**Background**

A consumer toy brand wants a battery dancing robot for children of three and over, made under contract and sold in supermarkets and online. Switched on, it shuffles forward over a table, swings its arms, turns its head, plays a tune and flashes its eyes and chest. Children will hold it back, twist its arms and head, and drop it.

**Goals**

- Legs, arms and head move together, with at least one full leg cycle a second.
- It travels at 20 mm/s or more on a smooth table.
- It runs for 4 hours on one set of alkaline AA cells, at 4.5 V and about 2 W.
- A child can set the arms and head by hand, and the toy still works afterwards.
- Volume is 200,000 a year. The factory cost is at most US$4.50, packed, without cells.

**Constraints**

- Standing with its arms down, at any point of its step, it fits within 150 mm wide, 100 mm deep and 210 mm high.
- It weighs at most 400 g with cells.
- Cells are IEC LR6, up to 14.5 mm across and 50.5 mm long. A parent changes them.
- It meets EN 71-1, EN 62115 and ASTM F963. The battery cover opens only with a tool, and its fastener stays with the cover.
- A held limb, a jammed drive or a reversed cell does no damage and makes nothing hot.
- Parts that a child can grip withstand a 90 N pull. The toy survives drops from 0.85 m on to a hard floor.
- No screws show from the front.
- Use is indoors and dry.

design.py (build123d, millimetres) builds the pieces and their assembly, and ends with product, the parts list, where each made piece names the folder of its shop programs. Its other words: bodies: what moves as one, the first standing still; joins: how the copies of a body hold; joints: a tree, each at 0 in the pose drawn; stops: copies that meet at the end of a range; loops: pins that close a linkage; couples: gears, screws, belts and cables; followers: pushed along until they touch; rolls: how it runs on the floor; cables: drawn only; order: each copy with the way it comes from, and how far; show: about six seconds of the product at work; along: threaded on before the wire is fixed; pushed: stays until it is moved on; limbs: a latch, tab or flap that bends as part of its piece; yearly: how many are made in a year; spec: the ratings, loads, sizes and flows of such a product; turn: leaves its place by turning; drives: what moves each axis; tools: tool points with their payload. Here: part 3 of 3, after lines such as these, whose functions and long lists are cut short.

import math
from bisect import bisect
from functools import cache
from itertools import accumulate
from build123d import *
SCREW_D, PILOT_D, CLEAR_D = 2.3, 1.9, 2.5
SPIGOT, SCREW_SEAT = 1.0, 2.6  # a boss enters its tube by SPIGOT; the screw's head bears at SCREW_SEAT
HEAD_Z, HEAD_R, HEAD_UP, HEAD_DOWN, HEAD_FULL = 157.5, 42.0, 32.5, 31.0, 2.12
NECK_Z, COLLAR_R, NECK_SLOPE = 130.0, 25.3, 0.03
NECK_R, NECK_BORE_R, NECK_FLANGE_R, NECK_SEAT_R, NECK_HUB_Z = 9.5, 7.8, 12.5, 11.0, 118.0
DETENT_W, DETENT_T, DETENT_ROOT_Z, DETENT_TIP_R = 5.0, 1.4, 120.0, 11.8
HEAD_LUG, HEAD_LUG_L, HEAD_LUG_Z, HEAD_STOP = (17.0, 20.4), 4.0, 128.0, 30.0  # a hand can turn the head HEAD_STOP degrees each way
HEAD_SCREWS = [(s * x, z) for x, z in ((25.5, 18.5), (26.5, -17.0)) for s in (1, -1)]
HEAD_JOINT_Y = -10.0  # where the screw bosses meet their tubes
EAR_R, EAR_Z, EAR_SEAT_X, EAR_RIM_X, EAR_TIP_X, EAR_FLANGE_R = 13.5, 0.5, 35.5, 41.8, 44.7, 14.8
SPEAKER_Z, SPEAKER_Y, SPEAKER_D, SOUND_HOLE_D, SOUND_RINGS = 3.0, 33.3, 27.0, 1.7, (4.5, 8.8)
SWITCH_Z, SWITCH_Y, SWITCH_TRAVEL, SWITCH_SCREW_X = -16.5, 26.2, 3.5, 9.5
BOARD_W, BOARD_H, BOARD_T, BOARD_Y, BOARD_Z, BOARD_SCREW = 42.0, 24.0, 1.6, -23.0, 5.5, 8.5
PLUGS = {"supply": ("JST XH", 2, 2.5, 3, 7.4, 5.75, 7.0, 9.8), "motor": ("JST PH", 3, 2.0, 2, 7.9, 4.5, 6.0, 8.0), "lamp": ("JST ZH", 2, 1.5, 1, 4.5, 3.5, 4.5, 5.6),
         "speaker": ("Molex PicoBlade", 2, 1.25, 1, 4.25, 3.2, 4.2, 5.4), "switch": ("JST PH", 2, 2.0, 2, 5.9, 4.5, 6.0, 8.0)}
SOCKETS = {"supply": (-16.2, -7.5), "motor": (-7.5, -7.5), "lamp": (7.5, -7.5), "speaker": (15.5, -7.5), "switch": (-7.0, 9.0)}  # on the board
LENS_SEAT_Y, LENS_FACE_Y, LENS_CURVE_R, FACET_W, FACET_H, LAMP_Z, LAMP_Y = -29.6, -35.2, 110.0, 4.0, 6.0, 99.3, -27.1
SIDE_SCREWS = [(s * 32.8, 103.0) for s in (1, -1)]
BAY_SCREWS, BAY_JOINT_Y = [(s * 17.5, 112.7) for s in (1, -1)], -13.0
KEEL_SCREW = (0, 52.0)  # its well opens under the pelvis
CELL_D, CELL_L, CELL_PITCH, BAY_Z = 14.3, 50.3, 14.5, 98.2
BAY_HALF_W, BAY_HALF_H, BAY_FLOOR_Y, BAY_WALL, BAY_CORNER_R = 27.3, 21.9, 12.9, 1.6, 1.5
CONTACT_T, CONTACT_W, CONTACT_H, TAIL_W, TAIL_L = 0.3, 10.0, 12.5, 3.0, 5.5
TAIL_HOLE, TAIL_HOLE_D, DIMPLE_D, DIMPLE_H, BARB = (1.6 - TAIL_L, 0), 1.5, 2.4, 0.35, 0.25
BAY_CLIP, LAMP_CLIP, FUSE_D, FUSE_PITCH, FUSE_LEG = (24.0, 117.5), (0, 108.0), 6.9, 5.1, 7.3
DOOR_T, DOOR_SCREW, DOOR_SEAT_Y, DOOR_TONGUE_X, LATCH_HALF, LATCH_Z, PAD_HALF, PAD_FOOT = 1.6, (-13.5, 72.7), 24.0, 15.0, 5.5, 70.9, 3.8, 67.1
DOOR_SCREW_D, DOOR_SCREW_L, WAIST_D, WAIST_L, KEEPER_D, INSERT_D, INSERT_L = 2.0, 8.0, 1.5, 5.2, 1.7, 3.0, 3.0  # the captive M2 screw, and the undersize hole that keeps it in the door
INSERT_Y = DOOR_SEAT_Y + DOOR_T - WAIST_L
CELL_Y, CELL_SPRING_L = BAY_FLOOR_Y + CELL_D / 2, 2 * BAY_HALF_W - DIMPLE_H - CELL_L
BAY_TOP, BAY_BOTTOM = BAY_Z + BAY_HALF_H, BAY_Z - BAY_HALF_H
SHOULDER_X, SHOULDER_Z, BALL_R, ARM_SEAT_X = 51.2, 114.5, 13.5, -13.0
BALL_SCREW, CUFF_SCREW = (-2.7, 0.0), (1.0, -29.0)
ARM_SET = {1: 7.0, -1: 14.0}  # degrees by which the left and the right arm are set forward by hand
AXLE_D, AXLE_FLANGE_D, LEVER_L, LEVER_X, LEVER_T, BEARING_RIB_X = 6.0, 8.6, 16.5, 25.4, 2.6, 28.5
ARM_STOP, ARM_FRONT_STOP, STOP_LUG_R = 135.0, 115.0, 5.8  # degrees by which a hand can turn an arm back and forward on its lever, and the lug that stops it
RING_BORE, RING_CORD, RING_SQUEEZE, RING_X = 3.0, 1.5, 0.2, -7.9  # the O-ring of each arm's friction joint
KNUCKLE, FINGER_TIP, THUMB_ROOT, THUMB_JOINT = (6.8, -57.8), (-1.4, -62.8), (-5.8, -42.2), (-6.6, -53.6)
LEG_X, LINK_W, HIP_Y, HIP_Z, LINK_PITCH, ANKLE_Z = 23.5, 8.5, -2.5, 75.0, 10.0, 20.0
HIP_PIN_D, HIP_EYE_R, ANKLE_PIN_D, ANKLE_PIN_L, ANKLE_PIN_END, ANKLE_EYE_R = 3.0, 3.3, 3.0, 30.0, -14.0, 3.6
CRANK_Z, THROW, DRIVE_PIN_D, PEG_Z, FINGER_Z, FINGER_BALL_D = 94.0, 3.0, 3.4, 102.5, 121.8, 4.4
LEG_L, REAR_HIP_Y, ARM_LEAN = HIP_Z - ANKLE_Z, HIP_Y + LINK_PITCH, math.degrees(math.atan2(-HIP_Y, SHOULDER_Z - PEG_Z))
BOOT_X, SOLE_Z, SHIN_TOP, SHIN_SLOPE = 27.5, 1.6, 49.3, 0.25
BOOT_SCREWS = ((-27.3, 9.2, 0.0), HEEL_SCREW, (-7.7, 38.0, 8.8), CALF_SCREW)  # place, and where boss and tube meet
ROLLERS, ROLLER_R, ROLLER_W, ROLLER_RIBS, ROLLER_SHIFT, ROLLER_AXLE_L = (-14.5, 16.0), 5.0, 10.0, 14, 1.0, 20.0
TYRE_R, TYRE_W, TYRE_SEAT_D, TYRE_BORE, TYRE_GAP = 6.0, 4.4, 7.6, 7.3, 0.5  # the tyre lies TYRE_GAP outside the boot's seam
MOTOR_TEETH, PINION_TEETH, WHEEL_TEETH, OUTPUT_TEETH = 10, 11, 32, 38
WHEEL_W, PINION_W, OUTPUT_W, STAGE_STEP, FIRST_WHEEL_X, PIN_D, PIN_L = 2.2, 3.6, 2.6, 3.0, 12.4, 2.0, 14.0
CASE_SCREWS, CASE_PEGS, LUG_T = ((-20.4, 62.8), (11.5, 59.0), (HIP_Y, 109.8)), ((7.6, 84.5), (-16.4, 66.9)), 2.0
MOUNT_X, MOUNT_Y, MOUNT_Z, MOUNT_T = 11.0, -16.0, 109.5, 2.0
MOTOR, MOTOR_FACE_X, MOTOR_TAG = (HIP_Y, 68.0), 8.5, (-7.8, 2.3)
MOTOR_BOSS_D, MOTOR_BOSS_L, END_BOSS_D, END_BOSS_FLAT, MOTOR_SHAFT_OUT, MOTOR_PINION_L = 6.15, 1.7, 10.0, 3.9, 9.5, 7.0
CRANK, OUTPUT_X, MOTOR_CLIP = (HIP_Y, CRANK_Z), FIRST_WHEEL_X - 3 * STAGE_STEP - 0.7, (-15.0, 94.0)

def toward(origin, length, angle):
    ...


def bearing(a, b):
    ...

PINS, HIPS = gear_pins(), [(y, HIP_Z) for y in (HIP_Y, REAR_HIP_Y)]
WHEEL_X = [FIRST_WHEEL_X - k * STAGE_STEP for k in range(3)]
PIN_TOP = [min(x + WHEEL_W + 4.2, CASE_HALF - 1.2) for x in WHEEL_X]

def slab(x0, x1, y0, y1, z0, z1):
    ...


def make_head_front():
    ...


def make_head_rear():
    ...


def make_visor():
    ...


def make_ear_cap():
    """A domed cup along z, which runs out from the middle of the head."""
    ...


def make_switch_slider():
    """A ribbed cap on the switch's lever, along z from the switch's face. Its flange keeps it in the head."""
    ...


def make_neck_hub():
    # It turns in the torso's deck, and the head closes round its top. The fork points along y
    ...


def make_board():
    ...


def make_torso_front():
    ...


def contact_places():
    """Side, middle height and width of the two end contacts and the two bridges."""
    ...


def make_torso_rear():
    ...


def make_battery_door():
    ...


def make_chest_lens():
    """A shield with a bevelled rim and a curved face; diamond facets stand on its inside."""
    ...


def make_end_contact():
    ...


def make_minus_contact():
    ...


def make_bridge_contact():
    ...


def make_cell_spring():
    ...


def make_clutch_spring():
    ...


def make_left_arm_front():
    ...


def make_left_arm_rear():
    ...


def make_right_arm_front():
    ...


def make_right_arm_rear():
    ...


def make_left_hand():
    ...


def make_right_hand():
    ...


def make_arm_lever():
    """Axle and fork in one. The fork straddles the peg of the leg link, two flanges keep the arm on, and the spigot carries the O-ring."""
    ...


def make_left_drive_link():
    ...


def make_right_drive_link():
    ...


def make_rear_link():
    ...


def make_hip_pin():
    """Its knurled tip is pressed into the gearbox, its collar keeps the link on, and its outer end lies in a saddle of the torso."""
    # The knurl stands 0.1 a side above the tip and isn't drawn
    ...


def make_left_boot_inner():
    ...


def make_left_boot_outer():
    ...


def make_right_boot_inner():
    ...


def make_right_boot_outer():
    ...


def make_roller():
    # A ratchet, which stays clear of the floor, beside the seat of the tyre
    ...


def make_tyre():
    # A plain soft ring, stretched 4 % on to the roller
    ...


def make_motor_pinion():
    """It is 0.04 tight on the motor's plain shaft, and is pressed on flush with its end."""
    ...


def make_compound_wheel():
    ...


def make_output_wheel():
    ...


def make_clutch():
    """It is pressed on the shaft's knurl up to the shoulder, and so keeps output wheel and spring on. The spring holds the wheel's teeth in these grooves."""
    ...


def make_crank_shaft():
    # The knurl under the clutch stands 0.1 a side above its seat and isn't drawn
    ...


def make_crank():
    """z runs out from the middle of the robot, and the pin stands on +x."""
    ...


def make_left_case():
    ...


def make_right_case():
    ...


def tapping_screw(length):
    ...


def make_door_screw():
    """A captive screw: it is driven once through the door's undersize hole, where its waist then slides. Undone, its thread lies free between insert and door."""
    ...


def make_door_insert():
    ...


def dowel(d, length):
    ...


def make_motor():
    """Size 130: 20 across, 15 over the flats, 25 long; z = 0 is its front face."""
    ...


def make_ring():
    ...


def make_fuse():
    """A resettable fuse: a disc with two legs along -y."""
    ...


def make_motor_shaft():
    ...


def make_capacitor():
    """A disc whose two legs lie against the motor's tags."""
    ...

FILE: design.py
def make_speaker():
    r = SPEAKER_D / 2
    with BuildPart() as speaker:
        with BuildSketch(Plane.XZ):
            Polygon((0, -0.8), (5, -1.4), (r - 1.5, -0.5), (r - 1.5, 0), (r, 0), (r, -2.2), (r - 2, -3), (7, -3), (7, -5.5), (0, -5.5), align=None)
        revolve(axis=Axis.Z)
        add([slab(x - 1, x + 1, -10.5, -8, -3.6, -2.9) for x in (-2.5, 2.5)])
    return speaker.part


def make_switch():
    with BuildPart() as switch:
        with BuildSketch():
            RectangleRounded(2 * SWITCH_SCREW_X + 4.2, 5.8, 1.5)
            with GridLocations(2 * SWITCH_SCREW_X, 0, 2, 1):
                Circle(CLEAR_D / 2, mode=Mode.SUBTRACT)
        extrude(amount=-0.5)
        add([slab(-6, 6, -2.9, 2.9, -5.5, 0), *(slab(x - 0.4, x + 0.4, -0.2, 0.2, -8.5, -5.5) for x in (-3.5, 0, 3.5))])
        add(slab(-1.5 - SWITCH_TRAVEL / 2, 1.5 + SWITCH_TRAVEL / 2, -1.55, 1.55, -3.05, 1), mode=Mode.SUBTRACT)
    return switch.part


def make_switch_lever():
    with BuildPart() as lever:
        with Locations((0, 0, 1)):
            Box(3, 3, 8)
    return lever.part


def make_socket(name):
    length, width, height, top = PLUGS[name][4:]
    x, y = length / 2, width / 2
    with BuildPart() as socket:
        add([slab(-x, x, -y, y, 0, height), slab(0.25 - x, x - 0.25, 0.65 - y, y - 0.65, height, top), slab(-0.6, 0.6, y - 0.65, y, height, top - 0.5)])
    return socket.part


def make_lamp():
    with BuildPart() as lamp:
        with BuildSketch(Plane.XZ):
            with BuildLine():
                Polyline((0, 5.16), (0, 0), (1.9, 0), (1.9, 1), (1.5, 1), (1.5, 3.66))
                TangentArc((1.5, 3.66), (0, 5.16), tangent=(0, 1))
            make_face()
        revolve(axis=Axis.Z)
        add([slab(s * 1.0, s * 1.5, -0.25, 0.25, -4, 0) for s in (1, -1)])
    return lamp.part


def make_cell():
    r = CELL_D / 2
    with BuildPart() as cell:
        with BuildSketch(Plane.XZ):
            Polygon((0, 0), (r - 0.4, 0), (r, 0.5), (r, CELL_L - 1.7), (r - 0.4, CELL_L - 1.2), (2.55, CELL_L - 1.2), (2.55, CELL_L), (0, CELL_L), align=None)
        revolve(axis=Axis.Z)
    return cell.part


# ---------------------------------------------------------------- Assembly

def facing(at, way, x_dir=None):
    return Location(Plane(at, x_dir=x_dir, z_dir=way))


def across(at, x, turn=0.0):
    """On an axis across the robot, through (y, z)."""
    return facing((x, *at), (1, 0, 0), (0, 1, 0)) * Rot(0, 0, turn)


def from_behind(at, y):
    return facing((at[0], y, at[1]), (0, 1, 0), (-1, 0, 0))


def meshed(driven, teeth, turn, driver, driver_teeth):
    """The turn at which a gear's teeth lie in the gaps of the one that it drives."""
    way = bearing(driven, driver)
    return way + 180 + (180 - (turn - way) * teeth) / driver_teeth


HEAD = Pos(0, 0, HEAD_Z)
LEVERS = {s: Pos(s * SHOULDER_X, 0, SHOULDER_Z) * Rot(-ARM_LEAN, 0, 0) for s in (1, -1)}
ARMS = {s: LEVERS[s] * Rot(-ARM_SET[s], 0, 0) for s in (1, -1)}
BOOTS = {s: Pos(s * BOOT_X, 0, 0) * Rot(0, 0, 90) for s in (1, -1)}
BOARD = HEAD * from_behind((0, BOARD_Z), BOARD_Y)
SWITCH = HEAD * from_behind((0, SWITCH_Z), SWITCH_Y)
CRANK_TURN = 90
TURNS = [meshed(CRANK, OUTPUT_TEETH, CRANK_TURN, PINS[2], PINION_TEETH)]
for later, earlier, count in ((PINS[2], PINS[1], PINION_TEETH), (PINS[1], PINS[0], PINION_TEETH), (PINS[0], MOTOR, MOTOR_TEETH)):
    TURNS.insert(0, meshed(later, WHEEL_TEETH, TURNS[0], earlier, count))
CELLS = [(1, BAY_Z + CELL_PITCH), (-1, BAY_Z), (1, BAY_Z - CELL_PITCH)]  # the side of the plus pole, and the height
TAIL_Y = BAY_FLOOR_Y + TAIL_HOLE[0]
FUSE_X, FUSE_Z = -BAY_HALF_W - CONTACT_T - 0.25 - FUSE_PITCH / 2, CELLS[2][1] + FUSE_LEG - 0.5

if __name__ == "__main__":
    screw, short_screw, bridge = tapping_screw(8), tapping_screw(6), make_bridge_contact()
    gear_pin, roller_axle, ankle_pin = dowel(PIN_D, PIN_L), dowel(PIN_D, ROLLER_AXLE_L), dowel(ANKLE_PIN_D, ANKLE_PIN_L)
    rear_link, cell, cell_spring = make_rear_link(), make_cell(), make_cell_spring()
    socket_seats = {name: BOARD * Pos(*at, BOARD_T) for name, at in SOCKETS.items()}
    contact_seats = [facing((s * (BAY_HALF_W + CONTACT_T), BAY_FLOOR_Y, z), (-s, 0, 0), (0, 1, 0)) for s, z, w in contact_places()]
    roller_seats = [facing((s * BOOT_X, y, TYRE_R), (-s, 0, 0), (0, 1, 0)) for s in (1, -1) for y in ROLLERS]
    screw_seats = [
        *(HEAD * from_behind(at, HEAD_JOINT_Y + SCREW_SEAT) for at in HEAD_SCREWS),
        *(BOARD * Pos(0, s * BOARD_SCREW, BOARD_T) for s in (1, -1)),
        *(from_behind(at, SCREW_SEAT) for at in SIDE_SCREWS),
        *(from_behind(at, BAY_JOINT_Y + SCREW_SEAT) for at in BAY_SCREWS),
        *(from_behind((s * MOUNT_X, MOUNT_Z), MOUNT_Y + MOUNT_T + 0.02) for s in (1, -1)),
        from_behind(KEEL_SCREW, SCREW_SEAT),
        *(facing((-LUG_T, *at), (-1, 0, 0)) for at in CASE_SCREWS),
        *(ARMS[s] * from_behind((s * x, z), SCREW_SEAT) for s in (1, -1) for x, z in (BALL_SCREW, CUFF_SCREW)),
        *(BOOTS[s] * facing((x, s * (joint + SCREW_SEAT), z), (0, s, 0)) for s in (1, -1) for x, z, joint in BOOT_SCREWS),
    ]
    assembly = Compound(children=[
        Pos() * make_torso_front(),  # Torso front-1
        Pos() * make_torso_rear(),  # Torso rear-1
        Pos() * make_chest_lens(),  # Chest lens-1
        facing((0, LAMP_Y, LAMP_Z), (0, -1, 0), (1, 0, 0)) * make_lamp(),  # Chest lamp-1
        Pos() * make_battery_door(),  # Battery door-1
        from_behind(DOOR_SCREW, DOOR_SEAT_Y + DOOR_T) * make_door_screw(),  # Door screw-1
        from_behind(DOOR_SCREW, INSERT_Y) * make_door_insert(),  # Door insert-1
        contact_seats[0] * make_end_contact(),  # End contact-1
        contact_seats[1] * make_minus_contact(),  # Minus contact-1
        contact_seats[2] * bridge,  # Bridge contact-1
        contact_seats[3] * Pos(CELL_D, 0, 0) * Rot(0, 0, 180) * bridge,  # Bridge contact-2
        *[facing((-s * BAY_HALF_W, CELL_Y, z), (s, 0, 0)) * cell_spring for s, z in CELLS],  # Cell spring
        *[facing((s * (CELL_SPRING_L - BAY_HALF_W), CELL_Y, z), (s, 0, 0)) * cell for s, z in CELLS],  # Cell
        facing((FUSE_X, TAIL_Y, FUSE_Z), (0, -1, 0), (1, 0, 0)) * make_fuse(),  # Fuse-1
        Rot(0, 0, -90) * make_neck_hub(),  # Neck hub-1
        HEAD * make_head_front(),  # Head front-1
        HEAD * make_head_rear(),  # Head rear-1
        HEAD * make_visor(),  # Visor-1
        *[HEAD * facing((0, 0, EAR_Z), (s, 0, 0)) * make_ear_cap() for s in (1, -1)],  # Ear cap
        BOARD * make_board(),  # Board-1
        socket_seats["supply"] * make_socket("supply"),  # Supply socket-1
        socket_seats["motor"] * make_socket("motor"),  # Motor socket-1
        socket_seats["lamp"] * make_socket("lamp"),  # Lamp socket-1
        socket_seats["speaker"] * make_socket("speaker"),  # Speaker socket-1
        socket_seats["switch"] * make_socket("switch"),  # Switch socket-1
        HEAD * from_behind((0, SPEAKER_Z), SPEAKER_Y) * make_speaker(),  # Speaker-1
        SWITCH * make_switch(),  # Switch-1
        SWITCH * Pos(-SWITCH_TRAVEL / 2, 0, 0) * make_switch_lever(),  # Switch lever-1
        SWITCH * Pos(-SWITCH_TRAVEL / 2, 0, 0) * make_switch_slider(),  # Switch slider-1
        across((0, 0), 0) * make_left_case(),  # Left case-1
        across((0, 0), 0) * make_right_case(),  # Right case-1
        across(MOTOR, MOTOR_FACE_X) * make_motor(),  # Motor-1
        across(MOTOR, MOTOR_FACE_X) * make_motor_shaft(),  # Motor shaft-1
        across(MOTOR, MOTOR_FACE_X) * Pos(MOTOR_TAG[0] - 4.2, 0, -28.4) * make_capacitor(),  # Capacitor-1
        across(MOTOR, MOTOR_FACE_X + MOTOR_SHAFT_OUT - MOTOR_PINION_L, TURNS[0]) * make_motor_pinion(),  # Motor pinion-1
        *[across(at, top - PIN_L) * gear_pin for at, top in zip(PINS, PIN_TOP)],  # Gear pin
        *[across(at, x, turn) * make_compound_wheel() for at, x, turn in zip(PINS, WHEEL_X, TURNS[1:])],  # Compound wheel
        across(CRANK, OUTPUT_X, CRANK_TURN) * make_output_wheel(),  # Output wheel-1
        across(CRANK, OUTPUT_X, CRANK_TURN) * make_clutch(),  # Clutch-1
        across(CRANK, OUTPUT_X + OUTPUT_W) * make_clutch_spring(),  # Clutch spring-1
        across(CRANK, 0, CRANK_TURN) * make_crank_shaft(),  # Crank shaft-1
        *[across(CRANK, 0, CRANK_TURN) * Rot(0, turn, 0) * make_crank() for turn in (0, 180)],  # Crank
        across((HIP_Y, HIP_Z), LEG_X) * make_left_drive_link(),  # Left drive link-1
        across((HIP_Y, HIP_Z), -LEG_X) * make_right_drive_link(),  # Right drive link-1
        *[across((REAR_HIP_Y, HIP_Z), s * LEG_X) * Rot(0, 180, 0) * rear_link for s in (1, -1)],  # Rear link
        BOOTS[1] * make_left_boot_inner(),  # Left boot inner-1
        BOOTS[1] * make_left_boot_outer(),  # Left boot outer-1
        BOOTS[-1] * make_right_boot_inner(),  # Right boot inner-1
        BOOTS[-1] * make_right_boot_outer(),  # Right boot outer-1
        *[BOOTS[s] * facing((y, s * ANKLE_PIN_END, ANKLE_Z), (0, s, 0)) * ankle_pin for s in (1, -1) for y in (HIP_Y, REAR_HIP_Y)],  # Ankle pin
        *[seat * make_roller() for seat in roller_seats],  # Roller
        *[seat * Pos(0, 0, -TYRE_GAP) * make_tyre() for seat in roller_seats],  # Tyre
        *[across((y, TYRE_R), s * BOOT_X - ROLLER_AXLE_L / 2) * roller_axle for s in (1, -1) for y in ROLLERS],  # Roller axle
        ARMS[1] * make_left_arm_front(),  # Left arm front-1
        ARMS[1] * make_left_arm_rear(),  # Left arm rear-1
        ARMS[1] * make_left_hand(),  # Left hand-1
        ARMS[-1] * make_right_arm_front(),  # Right arm front-1
        ARMS[-1] * make_right_arm_rear(),  # Right arm rear-1
        ARMS[-1] * make_right_hand(),  # Right hand-1
        *[LEVERS[s] * Rot(0, 0, 90 - 90 * s) * make_arm_lever() for s in (1, -1)],  # Arm lever
        *[LEVERS[s] * across((0, 0), s * RING_X) * make_ring() for s in (1, -1)],  # O-ring
        *[seat * screw for seat in screw_seats],  # Screw
        *[SWITCH * Pos(s * SWITCH_SCREW_X, 0, -0.5) * Rot(180, 0, 0) * short_screw for s in (1, -1)],  # Switch screw
        *[facing((0, *at), (s, 0, 0)) * make_hip_pin() for s in (1, -1) for at in HIPS],  # Hip pin
    ])


# ---------------------------------------------------------------- Product

def made(name, material="ABS", finish="#f3f1f3 plastic"):
    return {name: {"folder": name.lower().replace(" ", "_"), "material": material, "finish": finish}}


def copies(name, *numbers):
    return [f"{name}-{n}" for n in numbers]


def put(names, way=None, travel=30):
    names = [names] if isinstance(names, str) else names
    return {"put": names, "from": list(way), "travel": travel} if way else {"put": names}


def swung(name, at, axis, *path):
    """A fork is slid over its peg or ball, and the piece is then swung about that into its half bearing."""
    return {"put": [name], "turn": {"at": list(at), "axis": axis, "angle": -SWING_IN}, "path": [list(move) for move in path]}


def wire(colour, *stops):
    return {"d": 1.0, "finish": f"{colour} plastic", "through": [[body, list(at), list(way)] for body, at, way in stops]}


LEFT, RIGHT, REAR, FRONT, UP = (1, 0, 0), (-1, 0, 0), (0, 1, 0), (0, -1, 0), (0, 0, 1)
ACETAL, WHITE_ACETAL, CLEAR_RED, BLACK = ("acetal (POM)", "#ece8dc plastic"), ("acetal (POM)", "#f3f1f3 plastic"), ("PC", "#d40f1c translucent plastic"), "#0c0c0e plastic"
HEADED, PLATED = ("cold-heading steel C10C", "zinc steel"), ("steel DC01", "nickel")
SWING_IN = 30.0  # degrees by which the arms' levers and the neck's hub are swung into their bearings
DETENT_BEND = 4.2  # degrees by which the head's notch bends the hub's finger
HIP_SWING = math.degrees(math.asin(THROW / (CRANK_Z - HIP_Z)))
SIDES, ON_BOARD = ((1, "left", 0), (-1, "right", 1)), [f"{name.capitalize()} socket-1" for name in SOCKETS]
STAGES = (("third wheel", "crank", "Compound wheel-3", "Output wheel-1", OUTPUT_TEETH / PINION_TEETH), ("second wheel", "third wheel", "Compound wheel-2", "Compound wheel-3", WHEEL_TEETH / PINION_TEETH),
          ("first wheel", "second wheel", "Compound wheel-1", "Compound wheel-2", WHEEL_TEETH / PINION_TEETH), ("motor", "first wheel", "Motor pinion-1", "Compound wheel-1", WHEEL_TEETH / MOTOR_TEETH))

bodies = {
    "frame": ["Torso front-1"],
    "hub": ["Neck hub-1"],
    "head": ["Head front-1", "Head rear-1", "Visor-1", "Board-1", "Speaker-1", "Switch-1", *copies("Ear cap", 1, 2), *ON_BOARD, *copies("Screw", *range(1, 7)), *copies("Switch screw", 1, 2)],
    "slider": ["Switch lever-1", "Switch slider-1"],
    "crank": ["Crank shaft-1", "Output wheel-1", "Clutch-1", "Clutch spring-1", "Crank-1", "Crank-2"],
    "rotor": ["Motor shaft-1", "Motor pinion-1"],
    **{f"{name} wheel": [f"Compound wheel-{k + 1}"] for k, name in enumerate(("first", "second", "third"))},
}
joints = [
    {"name": "crank", "type": "hinge", "on": "frame", "moves": "crank", "at": [0, *CRANK], "axis": LEFT},
    {"name": "motor", "type": "hinge", "on": "frame", "moves": "rotor", "at": [MOTOR_FACE_X, *MOTOR], "axis": LEFT},
    *({"name": f"{name} wheel", "type": "hinge", "on": "frame", "moves": f"{name} wheel", "at": [x, *at], "axis": LEFT} for name, at, x in zip(("first", "second", "third"), PINS, WHEEL_X)),
    {"name": "neck", "type": "hinge", "on": "frame", "moves": "hub", "at": [0, 0, NECK_Z], "axis": UP, "range": [-18.5, 18.5]},
    {"name": "head setting", "type": "hinge", "on": "hub", "moves": "head", "at": [0, 0, NECK_Z], "axis": UP, "range": [-HEAD_STOP, HEAD_STOP], "after": {"detent": DETENT_BEND},
     "holds_by": ["detent", "Head rear-1"]},
    {"name": "switch", "type": "slide", "on": "head", "moves": "slider", "at": [SWITCH_TRAVEL / 2, SWITCH_Y, HEAD_Z + SWITCH_Z], "axis": RIGHT, "range": [0, SWITCH_TRAVEL]},
]
loops = []
stops = [{"joint": "switch", "at": at, "between": ["Switch lever-1", "Switch-1"]} for at in (0, SWITCH_TRAVEL)]
stops += [{"joint": "head setting", "at": s * HEAD_STOP, "between": ["Head front-1", shell]} for s, shell in ((1, "Torso front-1"), (-1, "Torso rear-1"))]
limb_groups, lever_steps, arm_steps, wheels = [], [], [], []
for s, side, k in SIDES:
    name, out, inward = side.capitalize(), (s, 0, 0), (-s, 0, 0)
    arm_screws, boot_screws = copies("Screw", 17 + 2 * k, 18 + 2 * k), copies("Screw", *range(21 + 4 * k, 25 + 4 * k))
    pair, lever, ring, shoulder, lean = (2 * k + 1, 2 * k + 2), f"Arm lever-{k + 1}", f"O-ring-{k + 1}", [s * (SHOULDER_X + ARM_SEAT_X), 0, SHOULDER_Z], ARM_LEAN + ARM_SET[s]
    arm_rear, reach, peg = (0, *toward((0, 0), 1, -lean)), [ARM_SET[s] - ARM_FRONT_STOP, ARM_SET[s] + ARM_STOP], [s * (LEVER_X + LEVER_T / 2), HIP_Y, PEG_Z]
    bodies |= {
        f"{side} thigh": [f"{name} drive link-1"],
        f"{side} rear link": [f"Rear link-{k + 1}"],
        f"{side} boot": [f"{name} boot inner-1", f"{name} boot outer-1", *copies("Ankle pin", *pair), *boot_screws],
        f"{side} lever": [lever, ring],
        f"{side} arm": [f"{name} arm front-1", f"{name} arm rear-1", f"{name} hand-1", *arm_screws],
    }
    swing = [-HIP_SWING - 0.1, HIP_SWING + 0.1]
    joints += [
        {"name": f"{side} hip", "type": "hinge", "on": "frame", "moves": f"{side} thigh", "at": [s * LEG_X, HIP_Y, HIP_Z], "axis": LEFT, "range": swing},
        {"name": f"{side} rear hip", "type": "hinge", "on": "frame", "moves": f"{side} rear link", "at": [s * LEG_X, REAR_HIP_Y, HIP_Z], "axis": LEFT, "range": swing},
        {"name": f"{side} ankle", "type": "hinge", "on": f"{side} thigh", "moves": f"{side} boot", "at": [s * LEG_X, HIP_Y, ANKLE_Z], "axis": LEFT, "range": swing},
        {"name": f"{side} shoulder", "type": "hinge", "on": "frame", "moves": f"{side} lever", "at": shoulder, "axis": LEFT, "range": [-17.8, 20.8]},
        {"name": f"{side} arm setting", "type": "hinge", "on": f"{side} lever", "moves": f"{side} arm", "at": shoulder, "axis": LEFT, "range": reach, "holds_by": [ring, f"{name} arm front-1"]},
    ]
    stops += [{"joint": f"{side} arm setting", "at": end, "between": [lever, f"{name} arm {half}-1"]} for end, half in zip(reach, ("rear", "front"))]
    loops += [
        {"between": [f"{side} thigh", "crank"], "type": "slot", "at": [s * LEG_X, HIP_Y, CRANK_Z + s * THROW], "axis": LEFT, "along": UP},
        {"between": [f"{side} rear link", f"{side} boot"], "at": [s * LEG_X, REAR_HIP_Y, ANKLE_Z], "axis": LEFT},
        {"between": [f"{side} lever", f"{side} thigh"], "type": "slot", "at": peg, "axis": LEFT, "along": [0, *toward((0, 0), 1, 90 - ARM_LEAN)]},
    ]
    for n, place, y in zip(pair, ("toe", "heel"), ROLLERS):
        axle, roller, at = f"{side} {place} axle", f"{side} {place} roller", [s * BOOT_X, y, TYRE_R]
        bodies |= {axle: [f"Roller axle-{n}"], roller: [f"Roller-{n}", f"Tyre-{n}"]}
        joints += [{"name": axle, "type": "slide", "on": f"{side} boot", "moves": axle, "at": at, "axis": FRONT, "range": [0, ROLLER_SHIFT]},
                   {"name": roller, "type": "hinge", "on": axle, "moves": roller, "at": at, "axis": LEFT}]
        stops += [{"joint": axle, "at": end, "between": [f"Roller axle-{n}", f"{name} boot outer-1"]} for end in (0, ROLLER_SHIFT)]
        wheels.append([roller, f"Tyre-{n}"])
        limb_groups.append({"group": roller, "steps": [put(f"Roller-{n}"), put(f"Tyre-{n}", out, 10)]})
    limb_groups += [
        {"group": f"{side} leg", "steps": [put(f"{name} boot outer-1"), put(copies("Ankle pin", *pair), inward, 35), put([f"{name} drive link-1", f"Rear link-{k + 1}"], inward),
                                           put(copies("Roller axle", *pair), inward), put(f"@{side} toe roller", inward), put(f"@{side} heel roller", inward),
                                           put(f"{name} boot inner-1", inward), put(boot_screws, inward)]},
        {"group": f"{side} lever", "steps": [put(lever), put(ring, out, 10)]},
        {"group": f"{side} arm", "steps": [put(f"{name} arm front-1"), put(f"{name} hand-1", arm_rear)]},
    ]
    lever_steps.append(swung(f"@{side} lever", peg, LEFT, (0, *toward((0, 0), 8, 90 - ARM_LEAN - SWING_IN)), (0, 30, 0)))
    arm_steps += [put(f"@{side} arm", [-v for v in arm_rear], 45), put(f"{name} arm rear-1", arm_rear, 45), put(arm_screws, arm_rear, 45)]


def plug(name, pin):
    """Where a wire enters its plug on the board, whose own x runs to the robot's right."""
    (x, z), (series, poles, pitch, *sizes, top) = SOCKETS[name], PLUGS[name]
    return "head", (((poles + 1) / 2 - pin) * pitch - x, BOARD_Y + BOARD_T + top, HEAD_Z + BOARD_Z + z), FRONT


def neck_way(x, y):
    """Up through the hollow hub; the wires twist between these two points."""
    return ("frame", (x, y, NECK_HUB_Z + 3), UP), ("head", (x, y, NECK_Z + 5), UP)


def over_the_bay(s):
    """Through a clip on the bay, over the screw tube and under the hub's rim."""
    return ("frame", (s * BAY_CLIP[0], TAIL_Y + 0.6, BAY_CLIP[1]), (-s, 0, 0)), ("frame", (s * 17.5, 9.3, 117.9), (-s, -0.1, 0)), ("frame", (s * 9, 5.8, 116.5), (-s * 0.85, -0.5, 0)), *neck_way(s * 4, 2.5)


TAG_X, TAG_Y, POLE_Y, POLE_Z = MOTOR_FACE_X - 29.2, MOTOR[0] + MOTOR_TAG[0], SWITCH_Y - 8.5, HEAD_Z + SWITCH_Z

# One rail: 4.5 V from three LR6 cells, 0.45 A running and 1.5 A with the motor stalled (1.3 A of it in the motor).
#   A resettable fuse, which holds 0.75 A (0.6 A at 40 degrees) and trips at 1.3 A, is soldered to the minus contact, ahead of every wire.
#   Supply: red wire from the top end contact to J1.1, black wire from the fuse to J1.2. Diode D4 (B340, 3 A) guards against reversed cells.
#   Switch, the only stop: two brown wires from J5, in the plus lead behind D4.
#   Motor: MOSFETs Q1 and Q3 in parallel (AO3400A, 5.7 A; 0.05 ohm at 2.5 V on the gate, so 0.02 W each in a stall) with diode D1, blue wire from J2.1 and yellow from J2.3; 100 nF across its tags.
#   Chest lamp: sound chip U1 through R5, orange wire from J3.1 and green from J3.2. The two eye lamps stand on the board.
#   Speaker: Q2 through R3, two white wires from J4. All wires are 26 AWG.
#   Each plug fits only its own socket: J1 is XH (3 A), J2 PH with three poles, the middle one empty, and J5 PH with two (2 A), J3 ZH and J4 PicoBlade (1 A).
cables = [
    wire("red", ("frame", (BAY_HALF_W, TAIL_Y, BAY_Z + CELL_PITCH + 1.5), UP), *over_the_bay(1), ("head", (12, 2, 146), (0.5, -0.2, 0.8)), plug("supply", 1)),
    wire("black", ("frame", (FUSE_X - FUSE_PITCH / 2, TAIL_Y - 0.3, FUSE_Z - FUSE_LEG + 0.5), (0.2, -0.8, 0.5)), ("frame", (-30, 5, 90), (0.35, 0, 1)), ("frame", (-27.2, 9.3, 101), UP),
         ("frame", (-BAY_HALF_W, 9.6, 114), UP), *over_the_bay(-1), ("head", (8, 3, 147), (0.7, -0.1, 0.7)), plug("supply", 2)),
    *(wire("brown", ("head", ((s - 1) * SWITCH_TRAVEL / 2, POLE_Y, POLE_Z), FRONT), ("head", (s + 2, 6, 158), (0.25, -0.3, 1)), plug("switch", pin)) for s, pin in ((1, 1), (-1, 2))),
    wire("yellow", ("frame", (TAG_X + 0.6, TAG_Y, MOTOR[1] + MOTOR_TAG[1]), UP), ("frame", (-19.35, *MOTOR_CLIP), UP), ("frame", (-20.4, -11.5, 104), (0, 0.35, 1)), ("frame", (-16.5, -9.4, 107.8), LEFT),
         ("frame", (-6.5, -6, 113.5), (0.4, 0.5, 1)), *neck_way(-4.2, -2), ("head", (2, 0, 147), (0.5, 0, 1)), plug("motor", 3)),
    wire("blue", ("frame", (TAG_X, TAG_Y, MOTOR[1] - MOTOR_TAG[1]), RIGHT), ("frame", (-25, -11.5, 70.5), UP), ("frame", (-20.4, *MOTOR_CLIP), UP), ("frame", (-20.4, -13, 104), (0, 0.3, 1)),
         ("frame", (-16.5, -10.8, 107.8), LEFT), ("frame", (-4.8, -7.2, 113.5), (0.4, 0.5, 1)), *neck_way(-2.6, -4), ("head", (4, -1, 146), (0.5, 0.1, 1)), plug("motor", 1)),
    *(wire(colour, ("frame", (s * 1.25, LAMP_Y + 3, LAMP_Z), UP), ("frame", (LAMP_CLIP[0], LENS_SEAT_Y + 2.8 + 0.55 * s, LAMP_CLIP[1]), UP), ("frame", (2 + s, -19, 115.3), REAR),
           ("frame", (2 + s, -9, 115.5), REAR), *neck_way(2 + s, -4), ("head", (-4 + s, -1.5, 146), (-0.4, 0.1, 1)), plug("lamp", pin)) for s, pin, colour in ((1, 1, "orange"), (-1, 2, "green"))),
    *(wire("white", ("head", (s * 2.5, SPEAKER_Y - 3.6, HEAD_Z + SPEAKER_Z - 9.2), FRONT), ("head", (-8 + 1.5 * s, 11, 154), (-0.6, -1, 0.1)), plug("speaker", pin)) for s, pin in ((1, 1), (-1, 2))),
]

MOTOR_NAME = "DC motor size 130, 4.5 V 1 W, 7500 rpm at 3.9 V"

product = {
    "name": "Battery dancing toy robot",
    "yearly": 200000,
    "pieces": {
        **made("Torso front"), **made("Torso rear"), **made("Battery door"), **made("Chest lens", *CLEAR_RED),
        **made("Head front"), **made("Head rear"), **made("Visor", "PC", "#0c0c0e translucent plastic"), **made("Ear cap", "ABS", BLACK), **made("Switch slider"), **made("Neck hub", *ACETAL),
        **made("Left arm front"), **made("Left arm rear"), **made("Right arm front"), **made("Right arm rear"),
        **made("Left hand", *CLEAR_RED), **made("Right hand", *CLEAR_RED), **made("Arm lever", *ACETAL),
        **made("Left drive link", *WHITE_ACETAL), **made("Right drive link", *WHITE_ACETAL), **made("Rear link", *WHITE_ACETAL), **made("Roller", *ACETAL), **made("Tyre", "TPE", "#8c8c8e rubber"),
        **made("Left boot inner"), **made("Left boot outer"), **made("Right boot inner"), **made("Right boot outer"),
        **made("Left case", "ABS", "#202022 plastic"), **made("Right case", "ABS", "#202022 plastic"),
        **made("Motor pinion", *ACETAL), **made("Compound wheel", *ACETAL), **made("Output wheel", *ACETAL), **made("Clutch", *ACETAL), **made("Crank", *ACETAL),
        **made("Crank shaft", *HEADED), **made("Hip pin", *HEADED), **made("Clutch spring", "spring steel", "steel"), **made("Cell spring", "spring steel", "nickel"),
        **made("End contact", *PLATED), **made("Minus contact", *PLATED), **made("Bridge contact", *PLATED), **made("Board", "FR4", "green plastic"),
        "Screw": {"bought": "TAPPING 2.3x8"},
        "Switch screw": {"bought": "TAPPING 2.3x6"},
        "Door screw": {"bought": "captive pan head screw M2 x 8, waist 1.5", "material": "steel", "finish": "zinc steel", "grams": 0.25,
                       "threads": [{"male": True, "d": DOOR_SCREW_D, "pitch": 0.4, "from": [0, 0, -WAIST_L], "to": [0, 0, -DOOR_SCREW_L]}]},
        "Door insert": {"bought": "INSERT M2x3"},
        "Gear pin": {"bought": "ISO2338 2x14"},
        "Roller axle": {"bought": "ISO2338 2x20"},
        "Ankle pin": {"bought": "ISO2338 3x30"},
        "O-ring": {"bought": "ORING 3x1.5"},
        "Fuse": {"bought": "resettable fuse 0.75 A 16 V, trips at 1.3 A, radial", "material": "epoxy", "finish": "#d9a520 plastic", "grams": 0.2},
        "Cell": {"bought": "CELL AA"},
        "Chest lamp": {"bought": "LED 3"},
        "Motor": {"bought": MOTOR_NAME, "material": "steel", "finish": "zinc steel", "grams": 16},
        "Motor shaft": {"bought": MOTOR_NAME, "material": "steel", "finish": "steel", "grams": 1},
        "Capacitor": {"bought": "ceramic disc capacitor 100 nF 50 V", "material": "ceramic", "finish": "orange plastic", "grams": 0.2},
        "Speaker": {"bought": "speaker 27 mm, 8 ohm 0.5 W", "material": "steel", "finish": "#303032 plastic", "grams": 5},
        "Switch": {"bought": "slide switch SS-12F, 2 A 30 V", "material": "steel", "finish": "nickel", "grams": 1.2},
        "Switch lever": {"bought": "slide switch SS-12F, 2 A 30 V", "material": "acetal (POM)", "finish": "black plastic", "grams": 0.1},
        **{f"{name.capitalize()} socket": {"bought": f"{series} connector, {poles} poles, {amperes} A", "material": "PA6", "finish": "#efe9d8 plastic", "grams": 0.2}
           for name, (series, poles, pitch, amperes, *sizes) in PLUGS.items()},
    },
    "bodies": bodies,
    "joins": [
        ["Visor-1", "Head front-1", "glue"], ["Speaker-1", "Head rear-1", "glue"], ["Chest lens-1", "Torso front-1", "glue"], ["Chest lamp-1", "Torso front-1", "glue"],
        ["Switch slider-1", "Switch lever-1", "press"], ["Battery door-1", "Torso rear-1", "snap"],
        *([name, "Board-1", "solder"] for name in ON_BOARD), ["Capacitor-1", "Motor-1", "solder"], ["Fuse-1", "Minus contact-1", "solder"],
        *([name, "Torso rear-1", "press"] for name in ("End contact-1", "Minus contact-1", "Bridge contact-1", "Bridge contact-2", "Door insert-1")),
        ["Cell spring-1", "Bridge contact-2", "crimp"], ["Cell spring-2", "Bridge contact-1", "crimp"], ["Cell spring-3", "Minus contact-1", "crimp"],
        *([f"Hip pin-{n}", "Left case-1" if n < 3 else "Right case-1", "press"] for n in range(1, 5)), *([f"Tyre-{n}", f"Roller-{n}", "press"] for n in range(1, 5)),
        ["Motor pinion-1", "Motor shaft-1", "press"], *([name, "Crank shaft-1", "press"] for name in ("Clutch-1", "Crank-1", "Crank-2")),
    ],
    "joints": joints,
    "loops": loops,
    "followers": [{"joint": "neck", "between": ["Neck hub-1", "Left drive link-1"], "pushed": True}],
    "stops": stops,
    "limbs": [{"name": "detent", "of": "Neck hub-1", "box": [[-DETENT_W / 2 - 0.5, -DETENT_TIP_R - 1, DETENT_ROOT_Z], [DETENT_W / 2 + 0.5, -6, NECK_Z + 3]],
               "at": [-NECK_BORE_R - DETENT_T / 2, 0, DETENT_ROOT_Z], "axis": REAR, "range": [0, DETENT_BEND]}],
    "couples": [{"follows": follows, "drive": drive, "ratio": -ratio, "between": [follower, driver]} for follows, drive, follower, driver, ratio in STAGES],
    # 1 mN m at 7500 rpm through 93.6 to 1; the clutch sets the peak
    "drives": [{"joint": "crank", "by": ["Motor-1", "Motor shaft-1"], "rated": 0.05, "peak": 0.065, "speed": 480}],
    "tools": [{"on": f"{side.capitalize()} hand-1", "at": list((ARMS[s] * Pos(s * FINGER_TIP[0], 0, FINGER_TIP[1])).position), "payload_kg": 0} for s, side, k in SIDES],
    "rolls": {"along": FRONT, "wheels": wheels},
    "cables": cables,
    "order": [
        {"group": "motor", "steps": [put(["Motor-1", "Motor shaft-1"]), put("Motor pinion-1", LEFT, 12)]},
        {"group": "shaft", "steps": [put("Crank shaft-1"), *(put(name, RIGHT, 35) for name in ("Clutch spring-1", "Output wheel-1", "Clutch-1"))]},
        {"group": "gearbox", "steps": [
            put("Left case-1"), put(copies("Gear pin", 1, 2, 3), RIGHT), *(put(name, RIGHT) for name in copies("Compound wheel", 1, 2, 3)), put("@motor", RIGHT),
            put("@shaft", RIGHT, 45), put("Right case-1", RIGHT, 35), put(copies("Screw", 14, 15, 16), RIGHT), put("Crank-1", LEFT), put("Crank-2", RIGHT), put("Capacitor-1", RIGHT, 12)]},
        *limb_groups,
        {"group": "chassis", "steps": [put("@gearbox"), put("@left leg", LEFT), put(copies("Hip pin", 1, 2), LEFT), put("@right leg", RIGHT), put(copies("Hip pin", 3, 4), RIGHT)]},
        {"group": "board", "steps": [put("Board-1"), put(ON_BOARD, REAR, 12)]},
        {"group": "face", "steps": [put("Head front-1"), put("Visor-1", FRONT), put("@board", REAR), put(copies("Screw", 5, 6), REAR), put(copies("Ear cap", 1, 2), REAR)]},
        {"group": "switch", "steps": [put(["Switch-1", "Switch lever-1"]), put("Switch slider-1", REAR, 12)]},
        {"group": "back of head", "steps": [put("Head rear-1"), put("Speaker-1", FRONT, 40), put("@switch", FRONT, 45), put(copies("Switch screw", 1, 2), FRONT, 40)]},
        {"group": "minus contact", "steps": [put("Minus contact-1"), put("Cell spring-3", LEFT, 10)]},
        {"group": "left bridge", "steps": [put("Bridge contact-1"), put("Cell spring-2", RIGHT, 10)]},
        {"group": "right bridge", "steps": [put("Bridge contact-2"), put("Cell spring-1", LEFT, 10)]},
        {"group": "back", "steps": [put("Torso rear-1"), *(put(name, REAR) for name in ("Door insert-1", "End contact-1", "@minus contact", "@left bridge", "@right bridge")), put("Fuse-1", FRONT)]},
        put("Torso front-1"), put("Chest lens-1", FRONT, 15), put("Chest lamp-1", REAR, 40), put("@chassis", REAR, 80), put(copies("Screw", 11, 12), REAR, 40),
        *lever_steps, swung("Neck hub-1", (LEG_X, HIP_Y, FINGER_Z), UP, (*toward((0, 0), 8, 180 - SWING_IN), 0), (0, 30, 0)),
        put("@back", REAR, 55), put(copies("Screw", 7, 8, 9, 10, 13), REAR, 52), *arm_steps,
        {"put": ["@face"], "path": [[0, -2.7, 0], [0, 0, 2.4], [0, -80, 0]]}, put("@back of head", REAR, 55), put(copies("Screw", 1, 2, 3, 4), REAR, 50),
        *(put(name, REAR) for name in copies("Cell", 1, 2, 3)),
        {"put": ["Battery door-1"], "turn": {"at": [0, 30.4, BAY_TOP], "axis": LEFT, "angle": 25}, "path": [[0, 1.5, -2.5], [0, 25, 0]]}, put("Door screw-1", REAR, 15),
    ],
    "show": [
        {"move": {"switch": SWITCH_TRAVEL}, "seconds": 0.4},
        {"light": True, "seconds": 0.4},
        {"move": {"crank": 2160, "roll": 135}, "seconds": 5, "steady": True},
    ],
    "spec": {"size": [130, 84, 190], "grams": 300, "volts": 4.5, "watts": 2, "run_hours": 4},
}
